**Kick-off: standard size RC servo**

Model shops and kit makers want a dependable, low-priced servo for steering cars and boats and moving aircraft control surfaces. We plan 200,000 a year. Cost matters a great deal; looks matter little.

**Performance**
- Stall torque is 0.31 N m at 4.8 V and 0.40 N m at 6 V. A third of that is steady work.
- No-load speed is 261 degrees per second at 4.8 V.
- Payload is 1.9 kg on a push rod at 4.8 V, with at least 20 mm of stroke for pulses of 1 to 2 ms.
- Those pulses turn the output at least 40 degrees each way; 0.5 to 2.5 ms gives at least 80. Driving into the end of travel must do no harm.
- Free play at the output is at most 2 degrees.
- Stalled input is 4.8 W at 6 V.

**Fit**
- The body drops through a 41.5 x 21 mm cut-out and is held by four screws on 49 x 10 mm, in 4.5 mm holes.
- There is 30 mm of room below the mounting plate and 20 mm above it. The horn may sweep a 22 mm radius.
- Horns already on sale must fit: 25-tooth Futaba-pattern spline, 5.9 mm across.
- The receiver supplies 4.8 to 6 V and has 0.64 mm square pins at 2.54 mm pitch. We need a keyed three-way plug on at least 250 mm of lead.
- Mass is at most 42 g with lead and horn.

**Use**
It will see damp sheds, engine vibration and knocks, but not immersion. Owners should be able to change worn gears with a small screwdriver.

**Our means**
We make components on our own lines: a toolroom, presses, plastics and zinc moulding, small turning and gear cutting, plating, printing, wire processing and circuit assembly. Outside suppliers cover motors, bearings, fasteners, electronics, rubber and converted sheet. Tooling is acceptable where it takes labour out of each unit.

# The design

**What the push rod asks for**

The hardest case is a stall at 6 V: 0.40 N m. A payload of 1.9 kg is 18.6 N, and 0.31 N m / 18.6 N allows a lever of 16.7 mm. I put the outer horn hole at 16.5 mm. At 6 V the rod then pulls 0.40 / 0.0165 = 24 N, sideways on the shaft and above the case.

A three-pole brushed motor, 16.5 mm across and 17 long, gives 12,100 rpm at 4.8 V and 2.4 mN m stalled at 6 V. Reaching 261 degrees per second (43.5 rpm) takes 12,100 / 43.5 = 278:1. At an assumed 60 % efficiency, 2.4 mN m x 278 x 0.6 = 0.40 N m.

**Getting 278:1 into a 21 mm slot**

Three meshes would save a gear. Suppose the last one is 10:41. The other two must then share 68:1, or about 82 teeth on ten. Even at module 0.25 such a wheel has a pitch diameter of 20.5 mm, and a 21 mm cut-out less two 1.1 mm walls leaves 18.8. So there are four meshes: 10:62, 10:50, 10:35 and 16:41.

With a separate axle for each gear, all in a row, the centres would add up to 9 + 9 + 9 + 11.4 = 38.4 mm, before adding the motor's and the output wheel's radii. I fold the train onto two 1.5 mm pins, one in line with the motor and one 9 mm away. Motor and output are then 20.4 mm apart and the case is 40.4 mm long.

The output wheel is 17.1 mm across its tips and has about 0.15 mm to the wall each side. It sets the width of the servo.

**A pin above the motor pinion**

The pin in line with the motor cannot start at the deck, because the motor pinion is there. A 7 mm tower stands over the pinion, open toward the first gear, and carries the pin on top. The second gear has a hollow bell that covers the tower with about 0.3 mm of clearance.

The pins are hardened needle rollers. In a stall the third gear pushes the long pin with about 55 N at its pinion and 25 N at its wheel, both the same way, over a 10.6 mm span. That is roughly 158 N mm / 0.33 mm³ = 480 MPa, which would bend mild steel.

**Teeth in plastic**

Modules grow with the load, from 0.25 to 0.4. The output wheel takes 0.40 N m / 8.2 mm = 49 N on a 4.4 mm meshing face. I estimate about 60 MPa at the third gear's roots, with one tooth loaded and no notch factor; this is to be tested. That gear is glass-filled nylon. The first is plain nylon, the second and the output acetal, so unlike plastics meet at each plastic mesh.

Cut steel gears would take knocks better, but they mean cutting every unit in a low-priced product. All four are moulded, with both tooth rows of each compound gear in one mould half so that they stay concentric. Gates sit in dishes, wells or on a sunk hub, clear of the running faces.

Nylon swells in damp air. The first mesh therefore has 0.11 mm of backlash and deep roots.

**Holding the output shaft steady**

The rod pulls 8.3 mm above the middle of the upper bearing, and the two supports are 10 mm apart. The rod alone puts 24 x (1 + 8.3 / 10) = 44 N on the upper one; tooth load can raise it to about 58 N. A plain bush there would cost about 0.2 x 58 N x 3 mm = 35 N mm, or 9 % of the torque, and its wear would appear enlarged at the rod. I use one 6 x 10 x 2.5 ball bearing.

The lower end runs on a greased 5.3 mm stub of the deck at 54 rpm or less. The rod puts about 20 N on it and the teeth 38 N, so its pressure is at most about 58 / (5.3 x 2.3) = 4.8 MPa.

**Measuring at the output and stopping there**

A potentiometer beside the shaft would need another mesh, with its own play. It hangs directly under the output gear instead, and its flatted shaft enters a socket with three crush ribs.

It turns 220 degrees. A lug on the gear meets ribs in the top case at 95 degrees each way, so the track's ends are never reached. In a stall the stop force is 0.40 N m / 6.15 mm = 65 N on 4.6 mm², or 14 MPa. That leaves out the rotor's momentum when it runs in at speed.

**Three case parts, one of which sets the centres**

A case split lengthwise would divide the bearing and pin seats across its seam. I use a middle case with a 1.2 mm deck moulded in. It seats the motor, both pins, the output stub and the potentiometer, so one moulding sets the lower ends of all the axes.

The top case carries lugs, bearing pocket and upper pin sockets; a shallow cover closes the base. All three are ABS, which has low, even shrinkage. The top and middle cases draft 0.5 degrees outside, both ways from the underside of the lugs. Windows in the deck let the upper mould half form the potentiometer's snap hooks without slides.

Four 2 x 28 mm tapping screws pass through cover and middle case and reach 6.4 mm into the top case, of which the last 1.6 mm is the screw's point.

**Board, lead and slack**

One 17.2 x 36.85 x 0.8 mm board lies across the floor and stops short of the lead's channel. The motor tags and potentiometer legs solder straight into it, so the only wires inside are the lead's own. A bought servo controller compares the pulse with the potentiometer and switches a transistor bridge.

Two die-cut foam pads, 3 mm thick in a 2.2 mm gap, press motor and board to their seats and absorb 0.2 mm of stray.

The three-core ribbon leaves through a thermoplastic rubber strain relief, which the cover squeezes in a wall notch. The notch lies at the back of a channel, 10 mm wide and 0.95 mm deep, in the end wall. The channel runs from the cover up to the deck, so the mould draws it without a slide. Motor, pinion, bearing, pins, potentiometer, chip, screws, plug and contacts are bought. The label is die cut and sits in a recess.

**Building it and changing gears**

- The potentiometer snaps in from below, then the motor with its pinion. A peg in the motor's one unpaired hole fixes its polarity.
- The first gear slides sideways into the pinion. The pins, second gear, output gear, third gear and bearing follow from above.
- The top case goes on. The board is laid over the tags and soldered, then the cover and screws close the stack.
- Label, horn and plug come last.

An owner removes the horn and four screws, lifts the top case and reaches every gear without unsoldering.

**Check against the brief**

The model does not yet include one change required below before release: it still has the present motor winding.

- **Torque:** 0.40 N m at 6 V and 0.32 at 4.8 V by calculation, with the present winding. The 60 % efficiency is to be tested.
- **Speed:** missed. The motor's rating gives 261 degrees per second. That leaves nothing for drag in the train, so the servo will fall short. Before release the motor needs a faster winding, enough to win back what a trial train loses to drag. Within 4.8 W it then stalls at less than 2.4 mN m, so 0.40 N m also needs a train better than 60 %; both are to be tested.
- **Payload:** 0.31 / 0.0165 = 18.8 N, or 1.9 kg; met if the torque is.
- **Travel:** designed for 45 and 90 degrees each way, giving 2 x 16.5 x sin 45° = 23 mm of stroke. The circuit is to be tested, and the chip's pin order, its pause at reversal and the motor's polarity must be confirmed first.
- **End of travel:** stops at 95 degrees; not yet shown to be harmless. The blow of a full-speed run-in must be worked out for lug, ribs and teeth; repeated stalls are to be tested.
- **Steady work at a third of stall:** motor heating is to be tested.
- **Play:** estimated at 1.3 degrees, to be tested. It depends on core pins sized after the first shots.
- **Power:** 6 V x 0.8 A = 4.8 W with the present winding; to be tested with the faster one.
- **Mass:** met, 37.2 g of the 42 allowed, with lead and horn.
- **Mounting holes and room:** met; 4.5 mm holes on 49 x 10 mm, 26.5 mm below the plate (limit 30), 17.6 above (20), 19.4 mm sweep (22).
- **Cut-out:** met by the body; the lead's bend is to be tested. The case clears by 0.55 mm at each end and 0.6 mm at each side. A 1.8 mm rubber boot on a flat end wall would make the body about 41.9 mm long at its level, and a straight drop would miss by 0.4 mm. So the boot is 0.4 mm long and stands in the channel, and the lead starts its bend about 0.5 mm inside the case's length. Beside the case, 40.05 mm long at that level, the cut-out leaves 1.45 mm for the 1.2 mm lead, which must turn down on an inside radius of 0.5 to 0.7 mm. A trial must show whether the lead, with so little boot to guard it, bears the bend without kinking. If it kinks, the servo must go in tilted, lead end first, which is also to be tested.
- **Spline, plug and lead:** met; 25 teeth, 5.9 mm across; a keyed plug for 0.64 mm pins at 2.54 mm; about 285 mm of lead against 250.
- **Damp:** to be tested. The first wheel can swell about 1.6 % at nominal centres. Soaked nylon, at about 2 %, would drag. How far a damp shed swells the wheel must be worked out; past 1.6 %, it needs a nylon that takes up less water. The seams have lips, except under the lead, but no seals.
- **Vibration and knocks:** to be tested. A hard blow on the horn can strip teeth. The gears can be replaced, but this stays open: I have to work out what blow the teeth bear and ask the buyer whether it is enough. If not, the gears need a tougher material.
- **Gear change:** a small cross-head screwdriver opens the case, and the pins lift out by hand. The bearing stays on the output shaft and overlaps the third gear, so these two gears must come out together before the others, and the output gear needs a push back onto the potentiometer's shaft. A new output gear also needs the bearing eased off the old shaft and pressed onto the new one. Whether owners manage that without other tools is to be tested; if they can't, the spare gear must come with its bearing fitted.
- **Volume:** the moulded and die-cut parts suit 200,000 a year; line rate is to be tested.
- **Cost:** not costed; parts, tooling and labour must be priced before tools are ordered.

design.py (build123d, millimetres) builds the pieces and their assembly, and ends with product, the parts list, where each made piece names the folder of its shop programs. Its other words: bodies: what moves as one, the first standing still; joins: how the copies of a body hold; joints: a tree, each at 0 in the pose drawn; stops: copies that meet at the end of a range; couples: gears, screws, belts and cables; cables: drawn only; order: each copy with the way it comes from, and how far; show: about six seconds of the product at work; yearly: how many are made in a year; spec: the ratings, loads, sizes and flows of such a product; drives: what moves each axis; tools: tool points with their payload. Part 1 of 2:

FILE: design.py
"""Standard size analog RC servo with one ball bearing: three-part case, 278:1 spur train, potentiometer, board, lead and cross horn.

z runs up the output shaft from the base, y along the case toward the lead, x across the case.
"""

from math import acos, cos, degrees, hypot, pi, radians, sin, tan

from build123d import *


# ---- Case
CASE_W, CASE_L, CASE_H = 19.8, 40.4, 36.0
CASE_R = 1.2
DRAFT = 0.5
WALL, TOP_WALL = 1.0, 1.1
FIT = 0.05  # play a side at the lips and in sockets
LEAD_IN, INSIDE_R = 0.3, 0.3
CRUSH = 0.05  # how far each crush rib stands into the motor or potentiometer that it grips
RIM_Z, LOW_SEAM, SEAM = 1.7, 2.7, 23.3
SCREW_GRID = (15.0, 35.4)
SCREW_D, SCREW_PITCH, SCREW_L, SCREW_HEAD_D, SCREW_HEAD_H = 2.0, 0.6, 28.0, 3.5, 1.3
SCREW_HOLE, POST_BORE, SCREW_PILOT, SCREW_PILOT_DEPTHS = 2.2, 2.1, 1.65, (8.7, 10.2)

# ---- Lugs: the standard servo mount
LUG_Z, LUG_T, LUG_W, LUG_SPAN, LUG_R = 26.5, 2.5, 17.6, 55.3, 1.0
MOUNT_GRID, MOUNT_D = (10.0, 49.0), 4.5
RIB_T, RIB_H, RIB_NOSE_H, RIB_TOP_L, RIB_FOOT_L = 1.2, 2.1, 1.6, 3.2, 3.9

# ---- Roof
ROOF_Z, ROOF_T, ROOF_EDGE_R = 35.6, 1.0, 0.6
SLOPE_Y, SLOPE_END_Z = -2.5, 33.0
ROOF_CHAMFER = 1.8
PANEL_W, PANEL_Y, PANEL_Z, PANEL_R = 17.2, (-0.7, 18.1), 36.1, 0.8
NOTCH_R, TAB_R, TAB_BLEND_R = 3.3, 2.1, 0.8
PLATEAU_W, PLATEAU_Y, PLATEAU_R = 17.3, (-14.0, -2.0), 0.8
PLATEAU_FOOT_W, PLATEAU_FOOT_Y = 17.9, -16.8
LABEL_W, LABEL_L, LABEL_T, LABEL_Y, LABEL_GAP = 15.9, 10.4, 0.2, -8.0, 0.15
CONE_FOOT_D, CONE_TOP_D, CONE_Z = 14.8, 11.0, 37.9

# ---- Bottom cover
FIELD_INSET, FIELD_CHAMFER, HEAD_ROOM_R = 0.6, 1.2, 2.1
COVER_LIP_H, COVER_LIP_T, COVER_FLOOR = 0.4, 1.0, 1.2
PAD_W, PAD_L, PAD_T, PAD_R = 7.5, 5.0, 3.0, 0.5  # free size; squeezed by 0.8, it takes up the 0.2 by which case, motor and board stray together
LEAD_END_PAD_Y = 14.9

# ---- Gear train: module, pinion teeth, wheel teeth, profile shift (plus on the pinion, minus on the wheel), thinning of the pinion's teeth, backlash, dedendum
# The last four are in modules. Root stress of pinion / wheel in a stall at 6 V, on one tooth, with all play taken up and no notch factor
DEDENDUM = 1.2
MESH_1 = (0.25, 10, 62, 0.45, 0.0, 0.45, 1.5)  # 18 / 30 MPa; the backlash and the deep roots leave the nylon wheel room to swell
MESH_2 = (0.3, 10, 50, 0.35, 0.05, 0.15, DEDENDUM)  # 32 / 41 MPa
MESH_3 = (0.4, 10, 35, 0.3, 0.0, 0.1, DEDENDUM)  # 40 / 58 MPa
MESH_4 = (0.4, 16, 41, 0.1, 0.2, 0.1, DEDENDUM)  # 63 / 41 MPa; the glass-filled pinion gives up thickness to the acetal wheel
PRESSURE_ANGLE = 20
ROOT_ROUND = 0.36  # in modules; the round root meets the flank so high up
END_FLOAT = 0.1  # at each thrust face
PIN_D, LONG_PIN_L, SHORT_PIN_L, LONG_PIN_Z, SHORT_PIN_Z = 1.5, 13.8, 7.8, 21.4, 27.3
PIN_SOCKET, GEAR_BORE = 1.51, 1.53  # held to +0.02 by core pins that are sized after the first shots, as is the play on the stub
PIN_BOSS_D, PIN_FLOOR, PIN_LEAD_IN = 3.4, 0.7, 0.15
GEAR_1_Z, GEAR_1_FACE, GEAR_1_H = 22.9, 1.0, 3.2
GEAR_1_DISH = (4.0, 13.0, 0.3)  # inner and outer diameter, depth
GEAR_2_Z, GEAR_2_FACE, GEAR_2_DISH_D = 24.2, 1.7, 12.0
BELL_D, BELL_H, BELL_WALL = 9.6, 5.8, 1.0
GEAR_3_PINION_FACE, GEAR_3_FACE, GEAR_3_HUB_DROP = 4.7, 3.1, 0.7
GEAR_3_DISH = (6.0, 10.6, 1.3)
GATE_WELL_W, GATE_WELL_DEPTH = 1.6, 0.5  # keeps the stub of a pin gate below the running face
PINION_Z, PINION_FACE, PINION_BORE = 22.9, 2.4, 1.48  # a light press over the knurl of the motor's shaft, as the brass rim is thin


def centres(mesh):
    return mesh[0] * (mesh[1] + mesh[2]) / 2


def ratio(mesh):
    return mesh[2] / mesh[1]


OUTPUT_Y = 10.0
MIDDLE_Y = OUTPUT_Y - centres(MESH_4)
MOTOR_Y = MIDDLE_Y - centres(MESH_1)  # the outer pin stands in line with the motor
GEAR_3_Z = GEAR_1_Z + GEAR_1_H + END_FLOAT
GEARS_TOP = GEAR_3_Z + GEAR_3_PINION_FACE + GEAR_3_FACE

# ---- Output gear and its bearing
OUTPUT_Z, OUTPUT_HUB_D, OUTPUT_HUB_H, OUTPUT_FACE, OUTPUT_FLOAT = 24.5, 7.8, 1.6, 4.5, 0.2
OUTPUT_DISH_D, OUTPUT_DISH_DEPTH = 13.0, 2.6
SHOULDER_D, JOURNAL_D, SHAFT_HOLE = 7.0, 6.03, 6.8
BEARING_BORE, BEARING_D, BEARING_W, BEARING_Z, BEARING_RING = 6.0, 10.0, 2.5, 34.4, 0.6
STOP_W, STOP_R, STOP_H = 3.0, 7.0, 3.0
STOP_RIB_T, STOP_RIB_R, STOP_RIB_Z, STOP_RIB_CORE = 3.4, 5.3, 30.9, 1.5
TRAVEL = 95  # each way from neutral
OUTPUT_POSE = -27  # from neutral, where the horn is square to the case

# ---- Spline: Futaba 25T
SPLINE_TEETH, SPLINE_D, SPLINE_ROOT_D, SPLINE_L = 25, 5.9, 5.4, 3.6
SPLINE_GRIP = 0.03  # the horn's socket is so much smaller across, and goes on with a thumb's push
SHAFT_TOP = LUG_Z + 15.0

# ---- Horn
HORN_T, HORN_REACH, HORN_TIP_R = 2.5, 19.4, 2.2
HORN_ARM_W, HORN_ARM_STRAIGHT, HORN_CROTCH_R = 8.2, 7.4, 1.7
HORN_HOLE_D, HORN_HOLE_FIRST, HORN_HOLE_PITCH, HORN_HOLES = 1.55, 7.5, 3.0, 4
HORN_HUB_D, HORN_HUB_H = 8.8, 3.2
WELL_D, WELL_DEPTH = 5.9, 1.6
GROOVE_D, GROOVE_DEPTH = (7.0, 9.0), 1.3
GUSSETS, GUSSET_T, GUSSET_DROP = 8, 0.4, 0.7
HORN_SCREW_D, HORN_SCREW_L, HORN_SCREW_PITCH, HORN_SCREW_HEAD_D, HORN_SCREW_HEAD_H = 2.6, 8.0, 0.9, 5.3, 1.7
HORN_SCREW_HOLE, HORN_SCREW_PILOT, HORN_GATE_DEPTH = 2.8, 2.15, 0.35

# ---- Middle case inside
DECK_Z, DECK_TOP = 21.5, 22.7  # the deck is sunk inside its lip, which leaves the gears their face widths
MIDDLE_WALL, POST_R, TOP_POST_R, POST_WAIST_Z = 0.9, 2.0, 1.85, 12.0
DECK_LIP_H, DECK_LIP_T = 0.8, 0.6
TOWER_D, TOWER_ROOM_Z, TOWER_WINDOW, TOWER_EAVE_D, SHUT_OFF = 7.0, 25.9, 0.8, 4.3, 4
STEP_D, STUB_D, STUB_BORE, STUB_Z, STUB_PLAY = 6.5, 5.3, 3.4, 27.1, 0.05
STUB_DEPTH = STUB_Z + OUTPUT_FLOAT - OUTPUT_Z
FENCE_L, FENCE_H, POT_PLAY = 9.0, 3.0, 0.1
FENCE_RIB_R, FENCE_RIB_SPAN, FENCE_RIB_NOSE = 0.4, 8.0, 0.8
HOOK_W, HOOK_T, HOOK_BARB, HOOK_LAND, HOOK_NOSE, HOOK_OFFSET, HOOK_WINDOW = 3.4, 1.0, 0.5, 0.6, 1.9, 1.5, 1.6
POCKET_H, POCKET_PLAY, POCKET_RIB_R, POCKET_RIB_H, POCKET_RIB_NOSE = 8.0, 0.25, 0.6, 6.0, 1.5
MOTOR_SEAT_D, PEG_D, PEG_H = 5.02, 1.45, 1.2
LEDGE_X, LEDGE_Y = 6.95, 14.6

# ---- Board and what stands on it
BOARD_W, BOARD_L, BOARD_T, BOARD_NOTCH_R, BOARD_LIFT = 17.2, 36.85, 0.8, 2.2, 0.3
COVER_LIP_Z = LOW_SEAM + COVER_LIP_H
BOARD_Z = COVER_LIP_Z + BOARD_LIFT
BOARD_TOP = BOARD_Z + BOARD_T
LEG_BELOW = 0.8
MOTOR_D, MOTOR_L, MOTOR_BOSS_D, MOTOR_BOSS_H, MOTOR_SHAFT_D = 16.5, 17.0, 5.0, 1.5, 1.5
MOTOR_FACE_Z = BOARD_TOP + MOTOR_L
MOTOR_TAG_X, MOTOR_BOSS_HOLE, MOTOR_REAR_BOSS_H, MOTOR_HOLE_X, MOTOR_HOLE_D = 5.6, 5.2, 1.0, 5.0, 1.6
MOTOR_KEY_HOLE = (4.7, 3.7)  # the one hole in the motor's face that has no twin opposite
KNURL_D, KNURL_ROOT_D, KNURL_TEETH = 1.52, 1.42, 12
MOTOR_END_T, AIR_GAP, COMMUTATOR_D, ARMATURE_D, ARMATURE_Z, ARMATURE_L = 1.8, 0.3, 3.0, 10.6, 5.5, 8.5
POT_SIDE, POT_H, POT_SHAFT_D, POT_FLAT, POT_KEY_L = 11.0, 5.0, 3.2, 1.15, 3.0
POT_LEG_PITCH, POT_LEG_Y = 2.5, 11.3
KEY_RIB_R, KEY_RIB_X, KEY_RIB_L, KEY_RIB_NOSE, KEY_CRUSH = 0.3, 0.65, 2.1, 0.6, 0.04
CHIP_PITCH, CHIP_T, CHIP_H, CHIP_LIFT = 1.27, 2.8, 5.6, 1.2
CONTROLLER_PINS, CONTROLLER_Y = 12, 6.2
LEAD_PAD_PITCH, LEAD_PAD_Y = 2.0, 14.5


def zigzag(pins, y=0.0):
    """The leads of an upright single-row chip, staggered in two rows."""
    return [((k - (pins - 1) / 2) * CHIP_PITCH, y + CHIP_PITCH * (1 if k % 2 else -1)) for k in range(pins)]


# Plated holes by part: drill, and the places from pin 1 on
BOARD_HOLES = {
    "J1": (0.8, [(k * LEAD_PAD_PITCH, LEAD_PAD_Y) for k in (1, 0, -1)]),
    "RV1": (1.1, [(k * POT_LEG_PITCH, POT_LEG_Y) for k in (-1, 0, 1)]),
    "M1": (1.5, [(k * MOTOR_TAG_X, MOTOR_Y) for k in (-1, 1)]),
    "U1": (0.7, zigzag(CONTROLLER_PINS, CONTROLLER_Y)),
    "C1": (0.6, [(-5.6, 12.9), (-5.6, 10.9)]),
    "C3": (0.7, [(6.0, 10.7), (6.0, 13.2)]),
}

# ---- Lead, strain relief and plug
CORE_D, LEAD_Z = 1.2, 6.3
RELIEF_NECK, RELIEF_FLANGE, RELIEF_FLANGE_T = (5.4, 3.4), (7.0, 4.0), 0.9
RELIEF_SLOT, RELIEF_NOTCH_H = (3.6, 1.1), 3.0  # the slot grips the ribbon, and the cover squeezes the neck onto it
RELIEF_NOTCH_W, RELIEF_NOTCH_SLANT = 6.2, 5  # at its mouth; it narrows onto the neck
RELIEF_BOOT_L, RELIEF_BOOT_SLANT = 0.4, 12
LEAD_CHANNEL_W, LEAD_CHANNEL_D = 10.0, 0.95  # keeps the boot inside the case's length, so that the servo drops straight through its cut-out
PLUG_L, PLUG_W, PLUG_T, PLUG_PITCH = 13.8, 7.7, 2.4, 2.54  # J plug for 0.64 square pins
PLUG_KEY, PLUG_KEY_T, PLUG_GRIP_L, PLUG_GRIP_STEP = 1.1, 0.7, 4.8, 0.3
PLUG_WINDOW_X, PLUG_LATCH_X = 4.7, (6.0, 8.8)
CONTACT_SIDE, CONTACT_X, CONTACT_BOX_L, CONTACT_L = 1.6, 0.8, 5.15, 12.0
PLUG_PLACE = Location((-43.8, 21.7, 9.0), (13, 6, 2))
# The middle core as the lead lies: x, y, z, and the ribbon's lean from upright
LEAD_LIE = [
    (-0.4, 25.6, 6.3, 245), (-1.8, 28.2, 6.3, 205), (-4.2, 29.9, 6.5, 165), (-7.0, 30.4, 6.9, 128), (-9.7, 30.0, 7.6, 97),
    (-12.2, 29.0, 8.4, 75), (-18.0, 25.0, 10.0, 55), (-23.3, 21.8, 10.4, 48),
    (-30.5, 18.0, 8.7, 32), (-39.1, 13.9, 6.1, 15), (-45.7, 10.9, 4.1, 5), (-49.0, 7.2, 3.0, 0), (-49.7, 1.1, 2.2, 0),
    (-47.6, -6.0, 1.8, 0), (-42.8, -10.6, 1.8, 0), (-36.6, -10.3, 1.8, 0), (-29.5, -6.5, 1.8, 0), (-23.0, -0.9, 1.8, 0),
    (-16.6, 6.7, 1.8, 0), (-12.8, 12.0, 1.8, 0), (-13.2, 16.7, 1.8, 0), (-16.8, 21.3, 1.8, 0), (-21.6, 24.4, 1.8, 0),
    (-28.1, 25.5, 1.8, 0), (-34.4, 23.9, 1.8, 0), (-39.8, 21.0, 1.8, 0), (-45.6, 15.5, 1.8, 0), (-51.8, 8.1, 1.8, 0),
    (-57.3, 0.6, 1.8, 0), (-57.7, -4.7, 1.8, 0), (-53.5, -11.9, 1.8, 0), (-47.0, -16.7, 1.8, 0), (-41.7, -16.4, 1.8, 0),
    (-33.4, -10.9, 1.8, 0), (-23.3, -2.9, 2.0, 0), (-15.6, 2.0, 2.6, 0), (-12.1, 5.8, 3.0, 0), (-10.9, 13.5, 3.8, 0),
    (-13.2, 20.3, 4.6, 0), (-17.4, 24.7, 5.4, 0), (-22.5, 24.8, 6.5, 0),
]

ON_BASE = (Align.CENTER, Align.CENTER, Align.MIN)
HANGING = (Align.CENTER, Align.CENTER, Align.MAX)


def level(z):
    return Plane.XY.offset(z)


def downward(z):
    """A sketch plane at height z that extrudes down; its y is the case's -y."""
    return Plane((0, 0, z), x_dir=(1, 0, 0), z_dir=(0, 0, -1))


def edges_at(piece, z):
    """The edges that lie level at height z."""
    return piece.edges().filter_by(Plane.XY).filter_by_position(Axis.Z, z - 0.01, z + 0.01)


def shrink(z):
    """How far the case's outside has drawn in at height z. It is widest under the lugs."""
    return abs(z - LUG_Z) * tan(radians(DRAFT))


def narrowed(d, length):
    """The radius of a drafted hole of diameter d, `length` further in."""
    return d / 2 - length * tan(radians(DRAFT))


def outline(inset):
    with BuildSketch() as shape:
        RectangleRounded(CASE_W - 2 * inset, CASE_L - 2 * inset, max(CASE_R - inset, 0.3))
    return shape.sketch


def corners(radius):
    """The four corners, each reaching `radius` inward from its case screw."""
    reach = 6.0
    with BuildSketch() as shape:
        with GridLocations(SCREW_GRID[0] + reach, SCREW_GRID[1] + reach, 2, 2):
            RectangleRounded(reach + 2 * radius, reach + 2 * radius, radius)
    return shape.sketch


def teeth(module, count, shift, thinning, dedendum):
    """Involute spur teeth with round roots, the first on +x."""
    alpha = radians(PRESSURE_ANGLE)
    pitch = module * count / 2
    base, root, tip = pitch * cos(alpha), pitch + module * (shift - dedendum), pitch + module * (shift + 1)

    def half_angle(r):
        roll = acos(min(base / r, 1))
        return (pi / 2 + 2 * shift * tan(alpha) - thinning) / count + (tan(alpha) - alpha) - (tan(roll) - roll)

    def polar(r, angle):
        return r * cos(angle), r * sin(angle)

    foot = root + module * ROOT_ROUND
    radii, step = [foot + (tip - foot) * k / 6 for k in range(7)], 2 * pi / count
    with BuildSketch() as shape:
        with BuildLine():
            for angle in (k * step for k in range(count)):
                rising = [polar(r, angle - half_angle(r)) for r in radii]
                falling = [polar(r, angle + half_angle(r)) for r in reversed(radii)]
                Spline(rising)
                ThreePointArc(rising[-1], polar(tip, angle), falling[0])
                Spline(falling)
                ThreePointArc(falling[-1], polar(root, angle + step / 2), polar(foot, angle + step - half_angle(foot)))
        make_face()
    return shape.sketch


def pinion_teeth(mesh):
    return teeth(mesh[0], mesh[1], mesh[3], mesh[4], mesh[6])


def wheel_teeth(mesh):
    return teeth(mesh[0], mesh[2], -mesh[3], mesh[5] - mesh[4], mesh[6])


def serration(grip=0.0):
    step = 2 * pi / SPLINE_TEETH
    tooth = [(SPLINE_ROOT_D, -0.4), (SPLINE_D, -0.1), (SPLINE_D, 0.1), (SPLINE_ROOT_D, 0.4)]
    with BuildSketch() as shape:
        Polygon(*[((d - grip) / 2 * cos((k + f) * step), (d - grip) / 2 * sin((k + f) * step)) for k in range(SPLINE_TEETH) for d, f in tooth], align=None)
    return shape.sketch


def crush_rib(radius, length, nose):
    """A round rib that hangs from its origin and ends in a tapered nose, which is the lead-in."""
    with BuildPart() as rib:
        with BuildSketch(Plane.XZ):
            Polygon((0, 0), (0, -length - nose), (radius / 8, -length - nose), (radius, -length), (radius, 0), align=None)
        revolve(axis=Axis.Z)
    return rib.part


def key_socket():
    """The socket for the potentiometer's shaft, its flat toward +y. Its mouth flares, and three crush ribs leave it no backlash."""
    rib, behind = crush_rib(KEY_RIB_R, KEY_RIB_L, KEY_RIB_NOSE), KEY_RIB_R - KEY_CRUSH
    with BuildPart() as socket:
        Cylinder(POT_SHAFT_D / 2 + FIT, POT_KEY_L, align=ON_BASE)
        Cone(POT_SHAFT_D / 2 + FIT + LEAD_IN, POT_SHAFT_D / 2 + FIT, LEAD_IN, align=ON_BASE)
        with BuildSketch(Plane.YZ):
            flat = POT_FLAT + FIT
            Polygon((flat + LEAD_IN, 0), (POT_SHAFT_D, 0), (POT_SHAFT_D, POT_KEY_L), (flat, POT_KEY_L), (flat, LEAD_IN), align=None)
        extrude(amount=POT_SHAFT_D, both=True, mode=Mode.SUBTRACT)
        with Locations((0, 0, POT_KEY_L)), Locations((-KEY_RIB_X, POT_FLAT + behind), (KEY_RIB_X, POT_FLAT + behind), (0, -POT_SHAFT_D / 2 - behind)):
            add(rib, mode=Mode.SUBTRACT)
    return socket.part


def make_top_case():
    half_l, ceiling = CASE_L / 2, ROOF_Z - ROOF_T
    lug_top, pocket_top = LUG_Z + LUG_T, BEARING_Z + BEARING_W
    with BuildPart() as case:
        # Shell, drafted both ways from the underside of the lugs
        extrude(level(LUG_Z) * outline(0), ROOF_Z - LUG_Z, taper=DRAFT)
        extrude(downward(LUG_Z) * outline(0), LUG_Z - SEAM, taper=DRAFT)
        with BuildSketch(Plane.YZ):
            Polygon((-half_l, SLOPE_END_Z), (SLOPE_Y, ROOF_Z), (-half_l, ROOF_Z), align=None)
            Polygon((half_l, ROOF_Z - ROOF_CHAMFER), (half_l, ROOF_Z), (half_l - ROOF_CHAMFER, ROOF_Z), align=None)
        extrude(amount=CASE_W, both=True, mode=Mode.SUBTRACT)
        roof = [f for f in case.faces() if f.normal_at().Z > 0.5]
        fillet([e for e in case.edges() if sum(e in f.edges() for f in roof) == 1], ROOF_EDGE_R)

        # Level plateau on the slope, with a round tab over the middle pin and the label's recess
        for z, width, front in ((SLOPE_END_Z, PLATEAU_FOOT_W, PLATEAU_FOOT_Y), (CASE_H, PLATEAU_W, PLATEAU_Y[0])):
            with BuildSketch(level(z)), Locations((0, (front + PLATEAU_Y[1]) / 2)):
                RectangleRounded(width, PLATEAU_Y[1] - front, PLATEAU_R)
        loft(ruled=True)
        with Locations((0, PLATEAU_Y[1], CASE_H)):
            Cylinder(TAB_R, WALL, align=HANGING, rotation=(0, 0, -90))
        fillet([case.edges().sort_by_distance((x, PLATEAU_Y[1], (ROOF_Z + CASE_H) / 2))[0] for x in (-TAB_R, TAB_R)], TAB_BLEND_R)
        fillet(case.faces().sort_by(Axis.Z)[-1].edges(), 0.25)
        with Locations((0, LABEL_Y, CASE_H)):
            Box(LABEL_W + 2 * LABEL_GAP, LABEL_L + 2 * LABEL_GAP, LABEL_T, align=HANGING, mode=Mode.SUBTRACT)

        # Raised panel and the cone over the bearing
        with BuildSketch(level(ceiling)) as panel:
            with Locations((0, sum(PANEL_Y) / 2)):
                RectangleRounded(PANEL_W, PANEL_Y[1] - PANEL_Y[0], PANEL_R)
            with Locations((0, PLATEAU_Y[1])):
                Circle(NOTCH_R, mode=Mode.SUBTRACT)
            fillet(panel.vertices().sort_by_distance((0, PLATEAU_Y[1], 0))[:2], 0.4)
        extrude(amount=PANEL_Z - ceiling)
        fillet(case.faces().sort_by(Axis.Z)[-1].edges(), 0.2)
        with Locations((0, OUTPUT_Y, PANEL_Z)):
            Cone(CONE_FOOT_D / 2, CONE_TOP_D / 2, CONE_Z - PANEL_Z, align=ON_BASE)
        fillet(case.faces().sort_by(Axis.Z)[-1].edges(), 0.4)

        # Lugs, each with two holes and a rib
        with BuildSketch(level(LUG_Z)):
            RectangleRounded(LUG_W, LUG_SPAN, LUG_R)
        extrude(amount=LUG_T, taper=DRAFT)
        with Locations((0, 0, LUG_Z)), GridLocations(*MOUNT_GRID, 2, 2):
            Cone(narrowed(MOUNT_D, LUG_T), MOUNT_D / 2, LUG_T, align=ON_BASE, mode=Mode.SUBTRACT)
        with BuildSketch(Plane.YZ):
            rib = [(half_l + RIB_FOOT_L, lug_top), (half_l + RIB_TOP_L, lug_top + RIB_NOSE_H), (half_l - WALL / 2, lug_top + RIB_H)]
            Polygon(*rib, *[(-y, z) for y, z in reversed(rib)], align=None)
        extrude(amount=RIB_T / 2, both=True)

        # Gear room under an even roof, with a screw post in each corner
        with BuildPart(mode=Mode.SUBTRACT):
            with BuildSketch(level(SEAM)):
                add(outline(shrink(SEAM) + TOP_WALL))
                add(corners(TOP_POST_R), mode=Mode.SUBTRACT)
            extrude(amount=ceiling - SEAM, taper=DRAFT)
            with BuildSketch(Plane.YZ):
                Polygon((-half_l, SLOPE_END_Z - WALL), (SLOPE_Y + WALL / 2, ceiling), (-half_l, ceiling), align=None)
                Polygon((half_l, ceiling - ROOF_CHAMFER - WALL / 2), (half_l, ceiling), (half_l - ROOF_CHAMFER - WALL / 2, ceiling), align=None)
            extrude(amount=CASE_W, both=True, mode=Mode.SUBTRACT)
            with BuildSketch(Plane.YZ):
                low, front = SLOPE_END_Z - WALL, PLATEAU_Y[0] + LEAD_IN
                Polygon((PLATEAU_FOOT_Y + 1.2, low), (0, low), (0, ceiling), (front, ceiling), align=None)
            extrude(amount=PLATEAU_W / 2 - WALL, both=True)
        for end, depth in zip((-1, 1), SCREW_PILOT_DEPTHS):
            with Locations((0, end * SCREW_GRID[1] / 2, SEAM)), GridLocations(SCREW_GRID[0], 0, 2, 1):
                Cone(SCREW_PILOT / 2, narrowed(SCREW_PILOT, depth), depth, align=ON_BASE, mode=Mode.SUBTRACT)
                Cone(SCREW_PILOT / 2 + LEAD_IN, SCREW_PILOT / 2 - FIT, LEAD_IN, align=ON_BASE, mode=Mode.SUBTRACT)

        # Sockets for the two gear pins, which are trapped between roof and deck
        for y, hub_top, pin_top in ((MIDDLE_Y, GEARS_TOP - GEAR_3_HUB_DROP, LONG_PIN_Z + LONG_PIN_L), (MOTOR_Y, GEARS_TOP, SHORT_PIN_Z + SHORT_PIN_L)):
            mouth = hub_top + END_FLOAT
            with Locations((0, y, mouth)):
                Cylinder(PIN_BOSS_D / 2, ceiling - mouth, align=ON_BASE)
                Cylinder(PIN_SOCKET / 2, pin_top + END_FLOAT - mouth, align=ON_BASE, mode=Mode.SUBTRACT)
                Cone(PIN_SOCKET / 2 + PIN_LEAD_IN, PIN_SOCKET / 2, PIN_LEAD_IN, align=ON_BASE, mode=Mode.SUBTRACT)

        # Two U-shaped ribs, tied to roof and wall, that the output gear's lug meets at the ends of its travel
        with BuildSketch(level(ceiling)) as ribs:
            for side in (-1, 1):
                with Locations(Location((0, OUTPUT_Y), 90 + side * TRAVEL)), Locations((STOP_RIB_R, side * (STOP_W + STOP_RIB_T) / 2)):
                    Rectangle(CASE_W / 2 - WALL / 2 - STOP_RIB_R, STOP_RIB_T, align=(Align.MIN, Align.CENTER))
                    with Locations((WALL, 0)):
                        SlotOverall(STOP_R, STOP_RIB_CORE, align=(Align.MIN, Align.CENTER), mode=Mode.SUBTRACT)
        extrude([-f for f in ribs.sketch.faces()], ceiling - STOP_RIB_Z, taper=DRAFT)

        # Bearing pocket; its shoulder bears on the outer ring only
        with Locations((0, OUTPUT_Y, BEARING_Z)):
            Cylinder(BEARING_D / 2 + WALL, ceiling - BEARING_Z, align=ON_BASE)
            Cylinder(BEARING_D / 2 + 0.01, pocket_top - BEARING_Z, align=ON_BASE, mode=Mode.SUBTRACT)
            Cone(BEARING_D / 2 + LEAD_IN, BEARING_D / 2, LEAD_IN, align=ON_BASE, mode=Mode.SUBTRACT)
            Cylinder(BEARING_D / 2 - WALL, BEARING_W + OUTPUT_FLOAT, align=ON_BASE, mode=Mode.SUBTRACT)
            Cylinder(SHAFT_HOLE / 2, CONE_Z - BEARING_Z, align=ON_BASE, mode=Mode.SUBTRACT)
    return case.part


HOOK_X = POT_SIDE / 2 + POT_PLAY
HOOK_Z = DECK_Z - POT_H - POT_PLAY
TOWER_TOP = TOWER_ROOM_Z + WALL
DECK_LIP_INSET = shrink(SEAM) + TOP_WALL + FIT


def tower_room():
    """The seat of the motor's boss, a closed ring in the deck, and the room for the pinion above it."""
    seat = MOTOR_SEAT_D / 2
    with BuildPart() as room:
        with BuildSketch(Plane.XZ.offset(-MOTOR_Y)):
            Polygon((0, MOTOR_FACE_Z), (seat + LEAD_IN, MOTOR_FACE_Z), (seat, MOTOR_FACE_Z + LEAD_IN), (seat, DECK_TOP),
                    (seat - (TOWER_ROOM_Z - DECK_TOP) * tan(radians(SHUT_OFF)), TOWER_ROOM_Z), (0, TOWER_ROOM_Z), align=None)
        revolve(axis=Axis((0, MOTOR_Y, 0), (0, 0, 1)))
    return room.part


def hook_flanks():
    """The leaning sides that each hook shares with its window, where the mould's halves shut on each other."""
    flank = [(HOOK_W / 2 + (z - HOOK_Z) * tan(radians(SHUT_OFF)), z) for z in (HOOK_Z - HOOK_NOSE, DECK_TOP)]
    with BuildPart() as flanks:
        for side in (-1, 1):
            with BuildSketch(Plane.YZ), Locations((OUTPUT_Y - side * HOOK_OFFSET, 0)):
                Polygon(*flank, *[(-y, z) for y, z in reversed(flank)], align=None)
            extrude(amount=side * CASE_W / 2)
    return flanks.part


def hook_windows():
    """The openings in the deck that reach down to the barbs of the potentiometer's hooks. The barbs' backs are square: they bear 60 N on its shaft."""
    flanks, depth = hook_flanks(), DECK_TOP - HOOK_Z
    inner, outer = HOOK_X + FIT - HOOK_WINDOW, HOOK_X + FIT
    with BuildPart() as windows:
        with BuildSketch(Plane.XZ.offset(-OUTPUT_Y)):
            Polygon((inner, DECK_TOP), (inner + depth * tan(radians(SHUT_OFF)), HOOK_Z), (outer - depth * tan(radians(DRAFT)), HOOK_Z), (outer, DECK_TOP), align=None)
            mirror(about=Plane.YZ)
        extrude(amount=POT_SIDE, both=True)
        add(flanks, mode=Mode.INTERSECT)
    return windows.part


def make_middle_case():
    room, flanks, blades = tower_room(), hook_flanks(), hook_windows()
    pocket_rib = crush_rib(POCKET_RIB_R, POCKET_RIB_H, POCKET_RIB_NOSE)
    fence_rib = crush_rib(FENCE_RIB_R, FENCE_H - FENCE_RIB_NOSE, FENCE_RIB_NOSE)
    with BuildPart() as case:
        # Walls, deck and four screw posts
        extrude(downward(SEAM) * outline(shrink(SEAM)), SEAM - LOW_SEAM, taper=DRAFT)
        with BuildSketch(level(LOW_SEAM)):
            add(outline(shrink(LOW_SEAM) + MIDDLE_WALL))
            add(corners(POST_R), mode=Mode.SUBTRACT)
        extrude(amount=DECK_Z - LOW_SEAM, taper=DRAFT, mode=Mode.SUBTRACT)
        fillet(edges_at(case, DECK_Z), INSIDE_R)
        with Locations((0, 0, POST_WAIST_Z)), GridLocations(*SCREW_GRID, 2, 2):
            above, under = SEAM - POST_WAIST_Z, POST_WAIST_Z - LOW_SEAM
            Cone(POST_BORE / 2, narrowed(POST_BORE, -above), above, align=ON_BASE, mode=Mode.SUBTRACT)
            Cone(narrowed(POST_BORE, -under), POST_BORE / 2, under, align=HANGING, mode=Mode.SUBTRACT)

        # Lip that locates the top case, and the sunk deck inside it
        with BuildSketch(level(SEAM)):
            add(outline(DECK_LIP_INSET))
            add(outline(DECK_LIP_INSET + DECK_LIP_T), mode=Mode.SUBTRACT)
            add(corners(TOP_POST_R + 4 * FIT), mode=Mode.SUBTRACT)
        extrude(amount=DECK_LIP_H, taper=5)
        with BuildSketch(downward(SEAM)):
            add(outline(DECK_LIP_INSET + DECK_LIP_T))
            add(corners(TOP_POST_R), mode=Mode.SUBTRACT)
        extrude(amount=SEAM - DECK_TOP, taper=5, mode=Mode.SUBTRACT)

        # Tower over the motor pinion: seat for the motor's face and boss below, open toward gear 1, outer pin on top
        bell_ceiling = GEAR_2_Z + BELL_H - BELL_WALL
        with BuildSketch(level(DECK_TOP)), Locations((0, MOTOR_Y)):
            Circle(TOWER_D / 2)
            with Locations((0, TOWER_WINDOW)):
                Rectangle(TOWER_D, TOWER_D, align=(Align.CENTER, Align.MIN), mode=Mode.SUBTRACT)
        extrude(amount=TOWER_TOP - DECK_TOP, taper=1)
        with Locations((0, MOTOR_Y, TOWER_TOP)):
            Cylinder(TOWER_EAVE_D / 2, WALL, align=HANGING)
            Cylinder(PIN_BOSS_D / 2, bell_ceiling - END_FLOAT - TOWER_TOP, align=ON_BASE)
        with Locations((0, MOTOR_Y, MOTOR_FACE_Z)):
            Cylinder(TOWER_D / 2, DECK_Z - MOTOR_FACE_Z, align=ON_BASE)
        add(room, mode=Mode.SUBTRACT)

        # Boss of the middle pin, bevelled to clear the motor's rim, and both pins' sockets
        boss_z, rim = LONG_PIN_Z - PIN_FLOOR, MOTOR_D / 2 - LEAD_IN
        with BuildPart():
            with Locations((0, MIDDLE_Y, boss_z)):
                Cylinder(PIN_BOSS_D / 2, GEAR_1_Z - END_FLOAT - boss_z, align=ON_BASE)
            with Locations((0, MOTOR_Y, boss_z)):
                Cone(rim + MOTOR_FACE_Z - boss_z, rim, MOTOR_FACE_Z - boss_z, align=ON_BASE, mode=Mode.SUBTRACT)

        # Motor pocket: a cross wall closes it, four crush ribs grip the can, and a peg in its key hole clocks its tags to the board, one way round only
        with BuildSketch(downward(DECK_Z)), Locations((0, -MOTOR_Y - MOTOR_D / 2 - POCKET_PLAY - WALL / 2)):
            Rectangle(CASE_W - WALL, WALL)
        extrude(amount=POCKET_H, taper=DRAFT)
        with Locations((0, MOTOR_Y, DECK_Z)):
            with PolarLocations(MOTOR_D / 2 - CRUSH + POCKET_RIB_R, 4):
                add(pocket_rib)
            with Locations(MOTOR_KEY_HOLE):
                Cylinder(PEG_D / 2, PEG_H, align=HANGING)
        chamfer(edges_at(case, DECK_Z - PEG_H), LEAD_IN)
        for y, mouth, floor in ((MIDDLE_Y, GEAR_1_Z - END_FLOAT, LONG_PIN_Z), (MOTOR_Y, bell_ceiling - END_FLOAT, SHORT_PIN_Z)):
            with Locations((0, y, mouth)):
                Cylinder(PIN_SOCKET / 2, mouth - floor, align=HANGING, mode=Mode.SUBTRACT)
                Cone(PIN_SOCKET / 2, PIN_SOCKET / 2 + PIN_LEAD_IN, PIN_LEAD_IN, align=HANGING, mode=Mode.SUBTRACT)

        step_z, stub_top = OUTPUT_Z - OUTPUT_FLOAT, narrowed(STUB_D, STUB_DEPTH)
        with BuildSketch(Plane.XZ.offset(-OUTPUT_Y)):
            Polygon((0, DECK_TOP), (STEP_D / 2, DECK_TOP), (STEP_D / 2 - FIT, step_z), (STUB_D / 2, step_z),
                    (stub_top, STUB_Z - LEAD_IN), (stub_top - LEAD_IN, STUB_Z), (0, STUB_Z), align=None)
        revolve(axis=Axis((0, OUTPUT_Y, 0), (0, 0, 1)))
        with Locations((0, OUTPUT_Y, DECK_Z)):
            Cone(STUB_BORE / 2 + FIT, STUB_BORE / 2, STUB_Z - DECK_Z, align=ON_BASE, mode=Mode.SUBTRACT)
            Cone(STUB_BORE / 2 + LEAD_IN, STUB_BORE / 2, LEAD_IN, align=ON_BASE, mode=Mode.SUBTRACT)

        # Potentiometer seat: two fences, whose four crush ribs keep it from turning, and two snap hooks under windows in the deck
        with Locations((0, OUTPUT_Y, DECK_Z)), GridLocations(0, 2 * HOOK_X + HOOK_T, 1, 2):
            Box(FENCE_L, HOOK_T, FENCE_H, align=HANGING)
        chamfer(edges_at(case, DECK_Z - FENCE_H).sort_by_distance((0, OUTPUT_Y, DECK_Z))[:2], LEAD_IN)
        with Locations((0, OUTPUT_Y, DECK_Z)), GridLocations(FENCE_RIB_SPAN, POT_SIDE + 2 * (FENCE_RIB_R - CRUSH), 2, 2):
            add(fence_rib)
        barb, tip = HOOK_X - HOOK_BARB, HOOK_Z - HOOK_NOSE
        with BuildPart():
            for side in (-1, 1):
                with BuildSketch(downward(DECK_Z)), Locations((side * (barb + HOOK_X + HOOK_T) / 2, -OUTPUT_Y)):
                    Rectangle(HOOK_BARB + HOOK_T + 2 * FIT, POT_SIDE)
                extrude(amount=DECK_Z - tip, taper=DRAFT)
            with BuildSketch(Plane.XZ.offset(-OUTPUT_Y)):
                ramp = [(barb - FIT, HOOK_Z - HOOK_LAND), (HOOK_X + 2 * FIT, tip)]
                Polygon(*ramp[::-1], *[(-x, z) for x, z in ramp], align=None)
            extrude(amount=POT_SIDE, both=True, mode=Mode.SUBTRACT)
            add(flanks, mode=Mode.INTERSECT)
        add(blades, mode=Mode.SUBTRACT)

        # A rib on each post at the lead's end, against whose foot the board is pressed
        ledge_l = SCREW_GRID[1] / 2 - POST_BORE / 2 - LEAD_IN - LEDGE_Y
        with BuildSketch(level(BOARD_TOP)), Locations((0, LEDGE_Y + ledge_l / 2)), GridLocations(2 * LEDGE_X, 0, 2, 1):
            Rectangle(MIDDLE_WALL, ledge_l)
        extrude(amount=DECK_Z - BOARD_TOP, taper=-DRAFT)

        # Channel in the end wall, in which the lead can turn down; a wall between the posts closes it behind
        back = LEAD_WALL_Y - MIDDLE_WALL / 2
        with BuildSketch(level(LOW_SEAM)), Locations((0, back)):
            Rectangle(SCREW_GRID[0] - 2 * POST_R + 2 * INSIDE_R, END_WALL_Y - back, align=(Align.CENTER, Align.MIN))
        extrude(amount=DECK_Z - LOW_SEAM, taper=-DRAFT)
        with BuildSketch(level(LOW_SEAM)), Locations((0, back + MIDDLE_WALL)):
            Rectangle(LEAD_CHANNEL_W, 3 * WALL, align=(Align.CENTER, Align.MIN))
        extrude(amount=DECK_Z - LOW_SEAM, taper=DRAFT, mode=Mode.SUBTRACT)

        # Notch for the strain relief
        with BuildSketch(level(LOW_SEAM)), Locations((0, LEAD_WALL_Y)):
            Rectangle(RELIEF_NOTCH_W, 3 * WALL)
        extrude(amount=LEAD_Z + RELIEF_NOTCH_H / 2 - LOW_SEAM, taper=RELIEF_NOTCH_SLANT, mode=Mode.SUBTRACT)
    return case.part


COVER_LIP_INSET = shrink(LOW_SEAM) + MIDDLE_WALL + FIT
END_WALL_Y = CASE_L / 2 - shrink(LOW_SEAM) - MIDDLE_WALL / 2
LEAD_WALL_Y = END_WALL_Y - LEAD_CHANNEL_D  # the middle of the wall behind the lead's channel


def make_bottom_cover():
    with BuildPart() as cover:
        # Rim, and the slanted field with a recess for each screw head
        extrude(downward(LOW_SEAM) * outline(shrink(LOW_SEAM)), LOW_SEAM - RIM_Z, taper=2)
        fillet(cover.faces().sort_by(Axis.Z)[0].edges(), 0.3)
        with BuildSketch(downward(RIM_Z)):
            add(outline(shrink(LOW_SEAM) + FIELD_INSET))
        extrude(amount=RIM_Z)
        extrude(corners(HEAD_ROOM_R), RIM_Z, mode=Mode.SUBTRACT)
        sides = [e for e in cover.faces().sort_by(Axis.Z)[0].edges().filter_by(GeomType.LINE) if e.length > SCREW_GRID[0] / 2]
        chamfer(sides, FIELD_CHAMFER)

        # Lip that enters the middle case and stays clear of the board
        with BuildSketch(level(LOW_SEAM)):
            add(outline(COVER_LIP_INSET))
            add(corners(POST_R + 3 * FIT), mode=Mode.SUBTRACT)
            with Locations((0, LEAD_WALL_Y - WALL)):  # room for the wall behind the lead's channel
                Rectangle(CASE_W, 4 * WALL, align=(Align.CENTER, Align.MIN), mode=Mode.SUBTRACT)
        extrude(amount=COVER_LIP_H, taper=5)
        with BuildSketch(downward(COVER_LIP_Z)):
            add(outline(COVER_LIP_INSET + COVER_LIP_T))
            add(corners(HEAD_ROOM_R + WALL), mode=Mode.SUBTRACT)
        extrude(amount=COVER_LIP_Z - COVER_FLOOR, taper=3, mode=Mode.SUBTRACT)
        fillet(edges_at(cover, COVER_FLOOR), INSIDE_R)

        # Tongue that closes the notch under the strain relief
        with BuildSketch(Plane.XZ.offset(FIT - LEAD_WALL_Y)), Locations((0, LOW_SEAM)):
            Trapezoid(RELIEF_NOTCH_W - 2 * FIT, LEAD_Z - RELIEF_NOTCH_H / 2 - LOW_SEAM, 90 - RELIEF_NOTCH_SLANT, align=(Align.CENTER, Align.MIN))
        extrude(amount=WALL / 2, both=True)
        with GridLocations(*SCREW_GRID, 2, 2):
            Cylinder(SCREW_HOLE / 2, LOW_SEAM, align=ON_BASE, mode=Mode.SUBTRACT)
    return cover.part


def make_foam_pad():
    """One presses the motor to its seat, the other the board to its ledges."""
    with BuildPart() as pad:
        with BuildSketch():
            RectangleRounded(PAD_W, PAD_L, PAD_R)
        extrude(amount=PAD_T)
    return pad.part


def make_label():
    with BuildPart() as label:
        Box(LABEL_W, LABEL_L, LABEL_T, align=ON_BASE)
    return label.part


def make_gear_1():
    with BuildPart() as gear:
        extrude(wheel_teeth(MESH_1), GEAR_1_FACE)
        # The dish in the underside takes the gate
        with BuildSketch():
            Circle(GEAR_1_DISH[1] / 2)
            Circle(GEAR_1_DISH[0] / 2, mode=Mode.SUBTRACT)
        extrude(amount=GEAR_1_DISH[2], mode=Mode.SUBTRACT)
        fillet(edges_at(gear, GEAR_1_DISH[2]), 0.2)
        extrude(level(GEAR_1_FACE) * pinion_teeth(MESH_2), GEAR_1_H - GEAR_1_FACE)
        Cylinder(GEAR_BORE / 2, GEAR_1_H, align=ON_BASE, mode=Mode.SUBTRACT)
        Cone(GEAR_BORE / 2 + LEAD_IN, GEAR_BORE / 2, LEAD_IN, align=ON_BASE, mode=Mode.SUBTRACT)
    return gear.part


def make_gear_2():
    height, ceiling = GEARS_TOP - GEAR_2_Z, BELL_H - BELL_WALL
    with BuildPart() as gear:
        extrude(wheel_teeth(MESH_2), GEAR_2_FACE)
        # The dish in the underside takes the gate
        Cylinder(GEAR_2_DISH_D / 2, GATE_WELL_DEPTH, align=ON_BASE, mode=Mode.SUBTRACT)
        fillet(edges_at(gear, GATE_WELL_DEPTH), INSIDE_R)
        # The bell covers the deck's tower and lifts the pinion to gear 3
        with BuildSketch(level(GEAR_2_FACE)):
            Circle(BELL_D / 2)
        extrude(amount=BELL_H - GEAR_2_FACE, taper=1)
        fillet(gear.faces().sort_by(Axis.Z)[-1].edges(), 0.8)
        with BuildSketch():
            Circle(BELL_D / 2 - BELL_WALL)
        extrude(amount=ceiling, taper=1, mode=Mode.SUBTRACT)
        fillet(edges_at(gear, ceiling), INSIDE_R)
        extrude(level(BELL_H) * pinion_teeth(MESH_3), height - BELL_H)
        Cylinder(GEAR_BORE / 2, height, align=ON_BASE, mode=Mode.SUBTRACT)
        with Locations((0, 0, ceiling)):
            Cone(GEAR_BORE / 2 + LEAD_IN, GEAR_BORE / 2, LEAD_IN, align=ON_BASE, mode=Mode.SUBTRACT)
    return gear.part


def make_gear_3():
    height = GEAR_3_PINION_FACE + GEAR_3_FACE
    with BuildPart() as gear:
        extrude(pinion_teeth(MESH_4), GEAR_3_PINION_FACE)
        extrude(level(GEAR_3_PINION_FACE) * wheel_teeth(MESH_3), GEAR_3_FACE)
        with BuildSketch(level(height)):
            Circle(GEAR_3_DISH[1] / 2)
            Circle(GEAR_3_DISH[0] / 2, mode=Mode.SUBTRACT)
        extrude(amount=-GEAR_3_DISH[2], mode=Mode.SUBTRACT)
        fillet(edges_at(gear, height - GEAR_3_DISH[2]), INSIDE_R)
        # The hub is sunk, to take the gate and give the pin a deep socket in the roof
        with Locations((0, 0, height)):
            Cylinder(GEAR_3_DISH[0] / 2, GEAR_3_HUB_DROP, align=HANGING, mode=Mode.SUBTRACT)
        Cylinder(GEAR_BORE / 2, height, align=ON_BASE, mode=Mode.SUBTRACT)
        Cone(GEAR_BORE / 2 + LEAD_IN, GEAR_BORE / 2, LEAD_IN, align=ON_BASE, mode=Mode.SUBTRACT)
    return gear.part


def make_output_gear():
    top, wheel_top = SHAFT_TOP - OUTPUT_Z, OUTPUT_HUB_H + OUTPUT_FACE
    web_top, shoulder, spline_foot = wheel_top - OUTPUT_DISH_DEPTH, BEARING_Z - OUTPUT_Z, top - SPLINE_L
    socket = key_socket()
    with BuildPart() as gear:
        # Hub, with a well for the gate across its thrust face
        Cylinder(OUTPUT_HUB_D / 2, OUTPUT_HUB_H, align=ON_BASE)
        Box(GATE_WELL_W, OUTPUT_HUB_D, GATE_WELL_DEPTH, align=(Align.CENTER, Align.MIN, Align.MIN), mode=Mode.SUBTRACT)
        extrude(level(OUTPUT_HUB_H) * wheel_teeth(MESH_4), OUTPUT_FACE)
        with Locations((0, 0, web_top)):
            Cylinder(OUTPUT_DISH_D / 2, OUTPUT_DISH_DEPTH, align=ON_BASE, mode=Mode.SUBTRACT)

        # Shaft: shoulder, bearing seat and spline
        with BuildSketch(Plane.XZ):
            Polygon((0, web_top), (SHOULDER_D / 2 + FIT, web_top), (SHOULDER_D / 2, shoulder), (JOURNAL_D / 2, shoulder),
                    (JOURNAL_D / 2, shoulder + BEARING_W), (SPLINE_D / 2 + 0.02, spline_foot), (0, spline_foot), align=None)
        revolve(axis=Axis.Z)
        fillet(edges_at(gear, web_top), 2 * INSIDE_R)
        with BuildPart():
            extrude(level(spline_foot) * serration(), SPLINE_L)
            with Locations((0, 0, top)):
                Cone(SPLINE_D / 2 - LEAD_IN + SPLINE_L, SPLINE_D / 2 - LEAD_IN, SPLINE_L, align=HANGING, mode=Mode.INTERSECT)

        # Stop lug, toward the lead at neutral
        with BuildSketch(level(web_top)):
            Rectangle(STOP_W, STOP_R, align=(Align.CENTER, Align.MIN))
        extrude(amount=OUTPUT_DISH_DEPTH + STOP_H, taper=DRAFT)

        # Plain bearing on the deck's stub, socket for the potentiometer, pilot for the horn screw
        Cone((STUB_D + STUB_PLAY) / 2, narrowed(STUB_D + STUB_PLAY, STUB_DEPTH), STUB_DEPTH, align=ON_BASE, mode=Mode.SUBTRACT)
        with Locations((0, 0, STUB_DEPTH)):
            add(socket, mode=Mode.SUBTRACT)
        with Locations((0, 0, top)):
            Cone(narrowed(HORN_SCREW_PILOT, top - STUB_DEPTH), HORN_SCREW_PILOT / 2, top - STUB_DEPTH, align=HANGING, mode=Mode.SUBTRACT)
            Cone(HORN_SCREW_PILOT / 2 - FIT, HORN_SCREW_PILOT / 2 + LEAD_IN, LEAD_IN, align=HANGING, mode=Mode.SUBTRACT)
    return gear.part

def make_horn():
    """Its origin lies on the underside of the arms, where the shaft ends."""
    half, tip = HORN_ARM_W / 2, HORN_REACH - HORN_TIP_R
    flank = degrees(acos(HORN_TIP_R / hypot(tip - HORN_ARM_STRAIGHT, half)))
    touch = Vector(tip, 0) + (Vector(HORN_ARM_STRAIGHT - tip, half).normalized() * HORN_TIP_R).rotate(Axis.Z, -flank)
    with BuildSketch() as arm:
        with BuildLine():
            Polyline((touch.X, touch.Y), (HORN_ARM_STRAIGHT, half), (0, half), (0, -half), (HORN_ARM_STRAIGHT, -half), (touch.X, -touch.Y))
            ThreePointArc((touch.X, -touch.Y), (HORN_REACH, 0), (touch.X, touch.Y))
        make_face()
    with BuildPart() as horn:
        with BuildSketch() as cross:
            with PolarLocations(0, 4):
                add(arm.sketch)
            fillet(cross.vertices().sort_by_distance((0, 0, 0))[:4], HORN_CROTCH_R)
        extrude(amount=HORN_T, taper=1)
        fillet(horn.faces().sort_by(Axis.Z)[-1].edges(), 0.15)
        with PolarLocations(0, 4), Locations(*[(HORN_HOLE_FIRST + k * HORN_HOLE_PITCH, 0) for k in range(HORN_HOLES)]):
            Cylinder(HORN_HOLE_D / 2, HORN_T, align=ON_BASE, mode=Mode.SUBTRACT)

        # Hub with the spline socket, and a well for the gate in its hidden end
        with BuildSketch(downward(0)):
            Circle(HORN_HUB_D / 2)
        extrude(amount=HORN_HUB_H, taper=1)
        fillet(horn.edges().filter_by(GeomType.CIRCLE).filter_by(lambda e: abs(e.radius - HORN_HUB_D / 2) < 0.01), 0.5)
        fillet(horn.faces().sort_by(Axis.Z)[0].edges(), 0.3)
        extrude(serration(SPLINE_GRIP), -HORN_HUB_H, mode=Mode.SUBTRACT)
        with Locations((0, 0, -HORN_HUB_H)):
            Cone(SPLINE_D / 2 + 0.1, SPLINE_ROOT_D / 2 - FIT, LEAD_IN, align=ON_BASE, mode=Mode.SUBTRACT)
            Box(HORN_HUB_D, GATE_WELL_W, HORN_GATE_DEPTH, align=(Align.MIN, Align.CENTER, Align.MIN), mode=Mode.SUBTRACT)

        # Well for the screw, and the ring groove with its gussets
        Cylinder(HORN_SCREW_HOLE / 2, HORN_T, align=ON_BASE, mode=Mode.SUBTRACT)
        with BuildSketch(level(HORN_T)):
            Circle(WELL_D / 2)
        extrude(amount=-WELL_DEPTH, mode=Mode.SUBTRACT)
        inner, outer, floor = GROOVE_D[0] / 2, GROOVE_D[1] / 2, HORN_T - GROOVE_DEPTH
        with BuildPart(mode=Mode.SUBTRACT):
            with BuildSketch(level(floor)):
                Circle(outer)
                Circle(inner, mode=Mode.SUBTRACT)
            extrude(amount=GROOVE_DEPTH)
            for k in range(GUSSETS):
                with BuildSketch(Plane.XZ.rotated((0, 0, k * 360 / GUSSETS))):
                    Polygon((inner - 0.1, floor), (outer + 0.1, floor), (outer + 0.1, HORN_T - GUSSET_DROP), (inner - 0.1, HORN_T), align=None)
                extrude(amount=GUSSET_T / 2, both=True, mode=Mode.SUBTRACT)
    return horn.part


def make_strain_relief():
    """Its origin lies in the middle of the wall behind the lead's channel."""
    neck = MIDDLE_WALL / 2 + 2 * FIT
    outward = Plane((0, 0, 0), x_dir=(1, 0, 0), z_dir=(0, 1, 0))
    with BuildPart() as relief:
        with BuildSketch(outward):
            Rectangle(*RELIEF_NECK)
        extrude(amount=neck, both=True)
        with BuildSketch(outward.offset(-neck)):
            RectangleRounded(*RELIEF_FLANGE, 0.6)
        extrude(amount=-RELIEF_FLANGE_T)
        with BuildSketch(outward.offset(neck)):
            RectangleRounded(*RELIEF_FLANGE, 0.9)
        extrude(amount=RELIEF_BOOT_L, taper=RELIEF_BOOT_SLANT)
        with BuildSketch(outward):
            SlotOverall(*RELIEF_SLOT)
        extrude(amount=neck + max(RELIEF_BOOT_L, RELIEF_FLANGE_T), both=True, mode=Mode.SUBTRACT)
    return relief.part


def board_outline():
    with BuildSketch() as shape:
        with Locations((0, -LEAD_CHANNEL_D / 2)):  # cut back behind the lead's channel
            Rectangle(BOARD_W, BOARD_L)
        add(corners(BOARD_NOTCH_R), mode=Mode.SUBTRACT)
    return shape.sketch


def make_board():
    with BuildPart() as board:
        extrude(board_outline(), BOARD_T)
        with Locations((0, MOTOR_Y)):
            Hole(MOTOR_BOSS_HOLE / 2)
        for drill, places in BOARD_HOLES.values():
            with Locations(*places):
                Hole(drill / 2)
    return board.part


# ---- Bought parts


def make_motor_can():
    with BuildPart() as can:
        Cylinder(MOTOR_D / 2, MOTOR_L, align=ON_BASE)
        fillet(can.edges().sort_by(Axis.Z)[-1], 0.7)
        with Locations((0, 0, -MOTOR_REAR_BOSS_H)):
            Cylinder(MOTOR_BOSS_D / 2, MOTOR_REAR_BOSS_H + MOTOR_L + MOTOR_BOSS_H, align=ON_BASE)
        chamfer([can.edges().sort_by(Axis.Z)[k] for k in (0, -1)], 0.2)
        Cylinder(MOTOR_SHAFT_D / 2 + 0.02, MOTOR_L + MOTOR_BOSS_H, align=ON_BASE, mode=Mode.SUBTRACT)
        with Locations((0, 0, MOTOR_END_T)):
            Cylinder(ARMATURE_D / 2 + AIR_GAP, MOTOR_L - 2 * MOTOR_END_T, align=ON_BASE, mode=Mode.SUBTRACT)
        with Locations((0, 0, MOTOR_L)):
            with Locations((-MOTOR_HOLE_X, 0), (MOTOR_HOLE_X, 0), MOTOR_KEY_HOLE):
                Cylinder(MOTOR_HOLE_D / 2, 1.5, align=HANGING, mode=Mode.SUBTRACT)
            with GridLocations(0, 14, 1, 2):
                Box(2.4, 1.2, 0.5, align=HANGING, mode=Mode.SUBTRACT)
        with GridLocations(2 * MOTOR_TAG_X, 0, 2, 1):
            Box(0.3, 1.2, BOARD_T + LEG_BELOW, align=HANGING)
    return can.part


def make_motor_shaft():
    with BuildPart() as shaft:
        Cylinder(MOTOR_SHAFT_D / 2, PINION_Z - BOARD_TOP, align=ON_BASE)
        # Straight knurl under the pinion
        with BuildSketch(level(PINION_Z - BOARD_TOP)):
            step = pi / KNURL_TEETH
            Polygon(*[(d / 2 * cos(k * step), d / 2 * sin(k * step)) for k, d in enumerate((KNURL_D, KNURL_ROOT_D) * KNURL_TEETH)], align=None)
        extrude(amount=PINION_FACE)
        # Commutator, three-pole armature and thrust collar
        with Locations((0, 0, MOTOR_END_T + END_FLOAT)):
            Cylinder(COMMUTATOR_D / 2, MOTOR_L - 2 * (MOTOR_END_T + END_FLOAT), align=ON_BASE)
        with BuildSketch(level(ARMATURE_Z)):
            Circle(ARMATURE_D / 2)
            with PolarLocations(COMMUTATOR_D / 2 + 0.5, 3):
                Rectangle(ARMATURE_D, 1.4, align=(Align.MIN, Align.CENTER), mode=Mode.SUBTRACT)
        extrude(amount=ARMATURE_L)
    return shaft.part


def make_motor_pinion():
    with BuildPart() as pinion:
        extrude(pinion_teeth(MESH_1), PINION_FACE)
        Cylinder(PINION_BORE / 2, PINION_FACE, align=ON_BASE, mode=Mode.SUBTRACT)
        Cone(KNURL_D / 2 + FIT, PINION_BORE / 2, PIN_LEAD_IN, align=ON_BASE, mode=Mode.SUBTRACT)
    return pinion.part


def make_pot_body():
    """Its origin lies on the face that meets the deck."""
    out, leg_y, leg_t = POT_SIDE / 2 + 1.0, POT_LEG_Y - OUTPUT_Y, 0.3
    knee, foot = -POT_H - 4.0, BOARD_Z - LEG_BELOW - DECK_Z
    with BuildPart() as pot:
        with BuildSketch():
            RectangleRounded(POT_SIDE, POT_SIDE, 0.8)
        extrude(amount=-POT_H)
        Cylinder(POT_SHAFT_D / 2 + 0.02, POT_H - WALL, align=HANGING, mode=Mode.SUBTRACT)
        with GridLocations(8, 8, 2, 2):
            Cylinder(0.7, 0.3, align=HANGING, mode=Mode.SUBTRACT)
        for k in (-1, 0, 1):
            with BuildSketch(Plane.YZ.offset(k * POT_LEG_PITCH)):
                with BuildLine():
                    FilletPolyline((POT_SIDE / 2 - 1, 1 - POT_H), (out, 1 - POT_H), (out, knee), (leg_y, knee), (leg_y, foot), radius=0.5)
                trace(line_width=leg_t)
            extrude(amount=0.35, both=True)
    return pot.part


def make_pot_shaft():
    key_z, foot = STUB_Z - LEAD_IN - DECK_Z, WALL - POT_H
    with BuildPart() as shaft:
        with Locations((0, 0, foot)):
            Cylinder(POT_SHAFT_D / 2, key_z + POT_KEY_L - foot, align=ON_BASE)
        with Locations((0, POT_FLAT, key_z)):
            Box(POT_SHAFT_D, POT_SHAFT_D, POT_KEY_L, align=(Align.CENTER, Align.MIN, Align.MIN), mode=Mode.SUBTRACT)
        chamfer(shaft.faces().sort_by(Axis.Z)[-1].edges(), LEAD_IN)
    return shaft.part


def make_controller_chip():
    with BuildPart() as chip:
        with Locations((0, 0, CHIP_LIFT)):
            Box(CONTROLLER_PINS * CHIP_PITCH + 0.6, CHIP_T, CHIP_H, align=ON_BASE)
        chamfer(chip.edges().filter_by(Axis.X).group_by(Axis.Z)[-1], 0.4)
        with Locations((0, 0, CHIP_LIFT)), Locations(*zigzag(CONTROLLER_PINS)):
            Box(0.5, 0.26, CHIP_LIFT + BOARD_T + LEG_BELOW, align=HANGING)
    return chip.part


def make_bearing_inner():
    with BuildPart() as ring:
        Cylinder(BEARING_BORE / 2 + BEARING_RING, BEARING_W, align=ON_BASE)
        Hole(BEARING_BORE / 2)
        chamfer(ring.edges().filter_by(GeomType.CIRCLE).sort_by(SortBy.RADIUS)[:2], 0.1)
    return ring.part


def make_bearing_outer():
    with BuildPart() as ring:
        Cylinder(BEARING_D / 2, BEARING_W, align=ON_BASE)
        chamfer(ring.edges().filter_by(GeomType.CIRCLE), 0.1)
        Hole(BEARING_BORE / 2 + BEARING_RING + 0.02)
        with Locations((0, 0, 0), (0, 0, BEARING_W)):
            Cylinder(BEARING_D / 2 - BEARING_RING, 0.4, mode=Mode.SUBTRACT)
    return ring.part


def dowel(length):
    with BuildPart() as pin:
        Cylinder(PIN_D / 2, length, align=ON_BASE)
        chamfer(pin.edges().filter_by(GeomType.CIRCLE), 0.15)
    return pin.part


def make_long_pin():
    return dowel(LONG_PIN_L)


def make_short_pin():
    return dowel(SHORT_PIN_L)
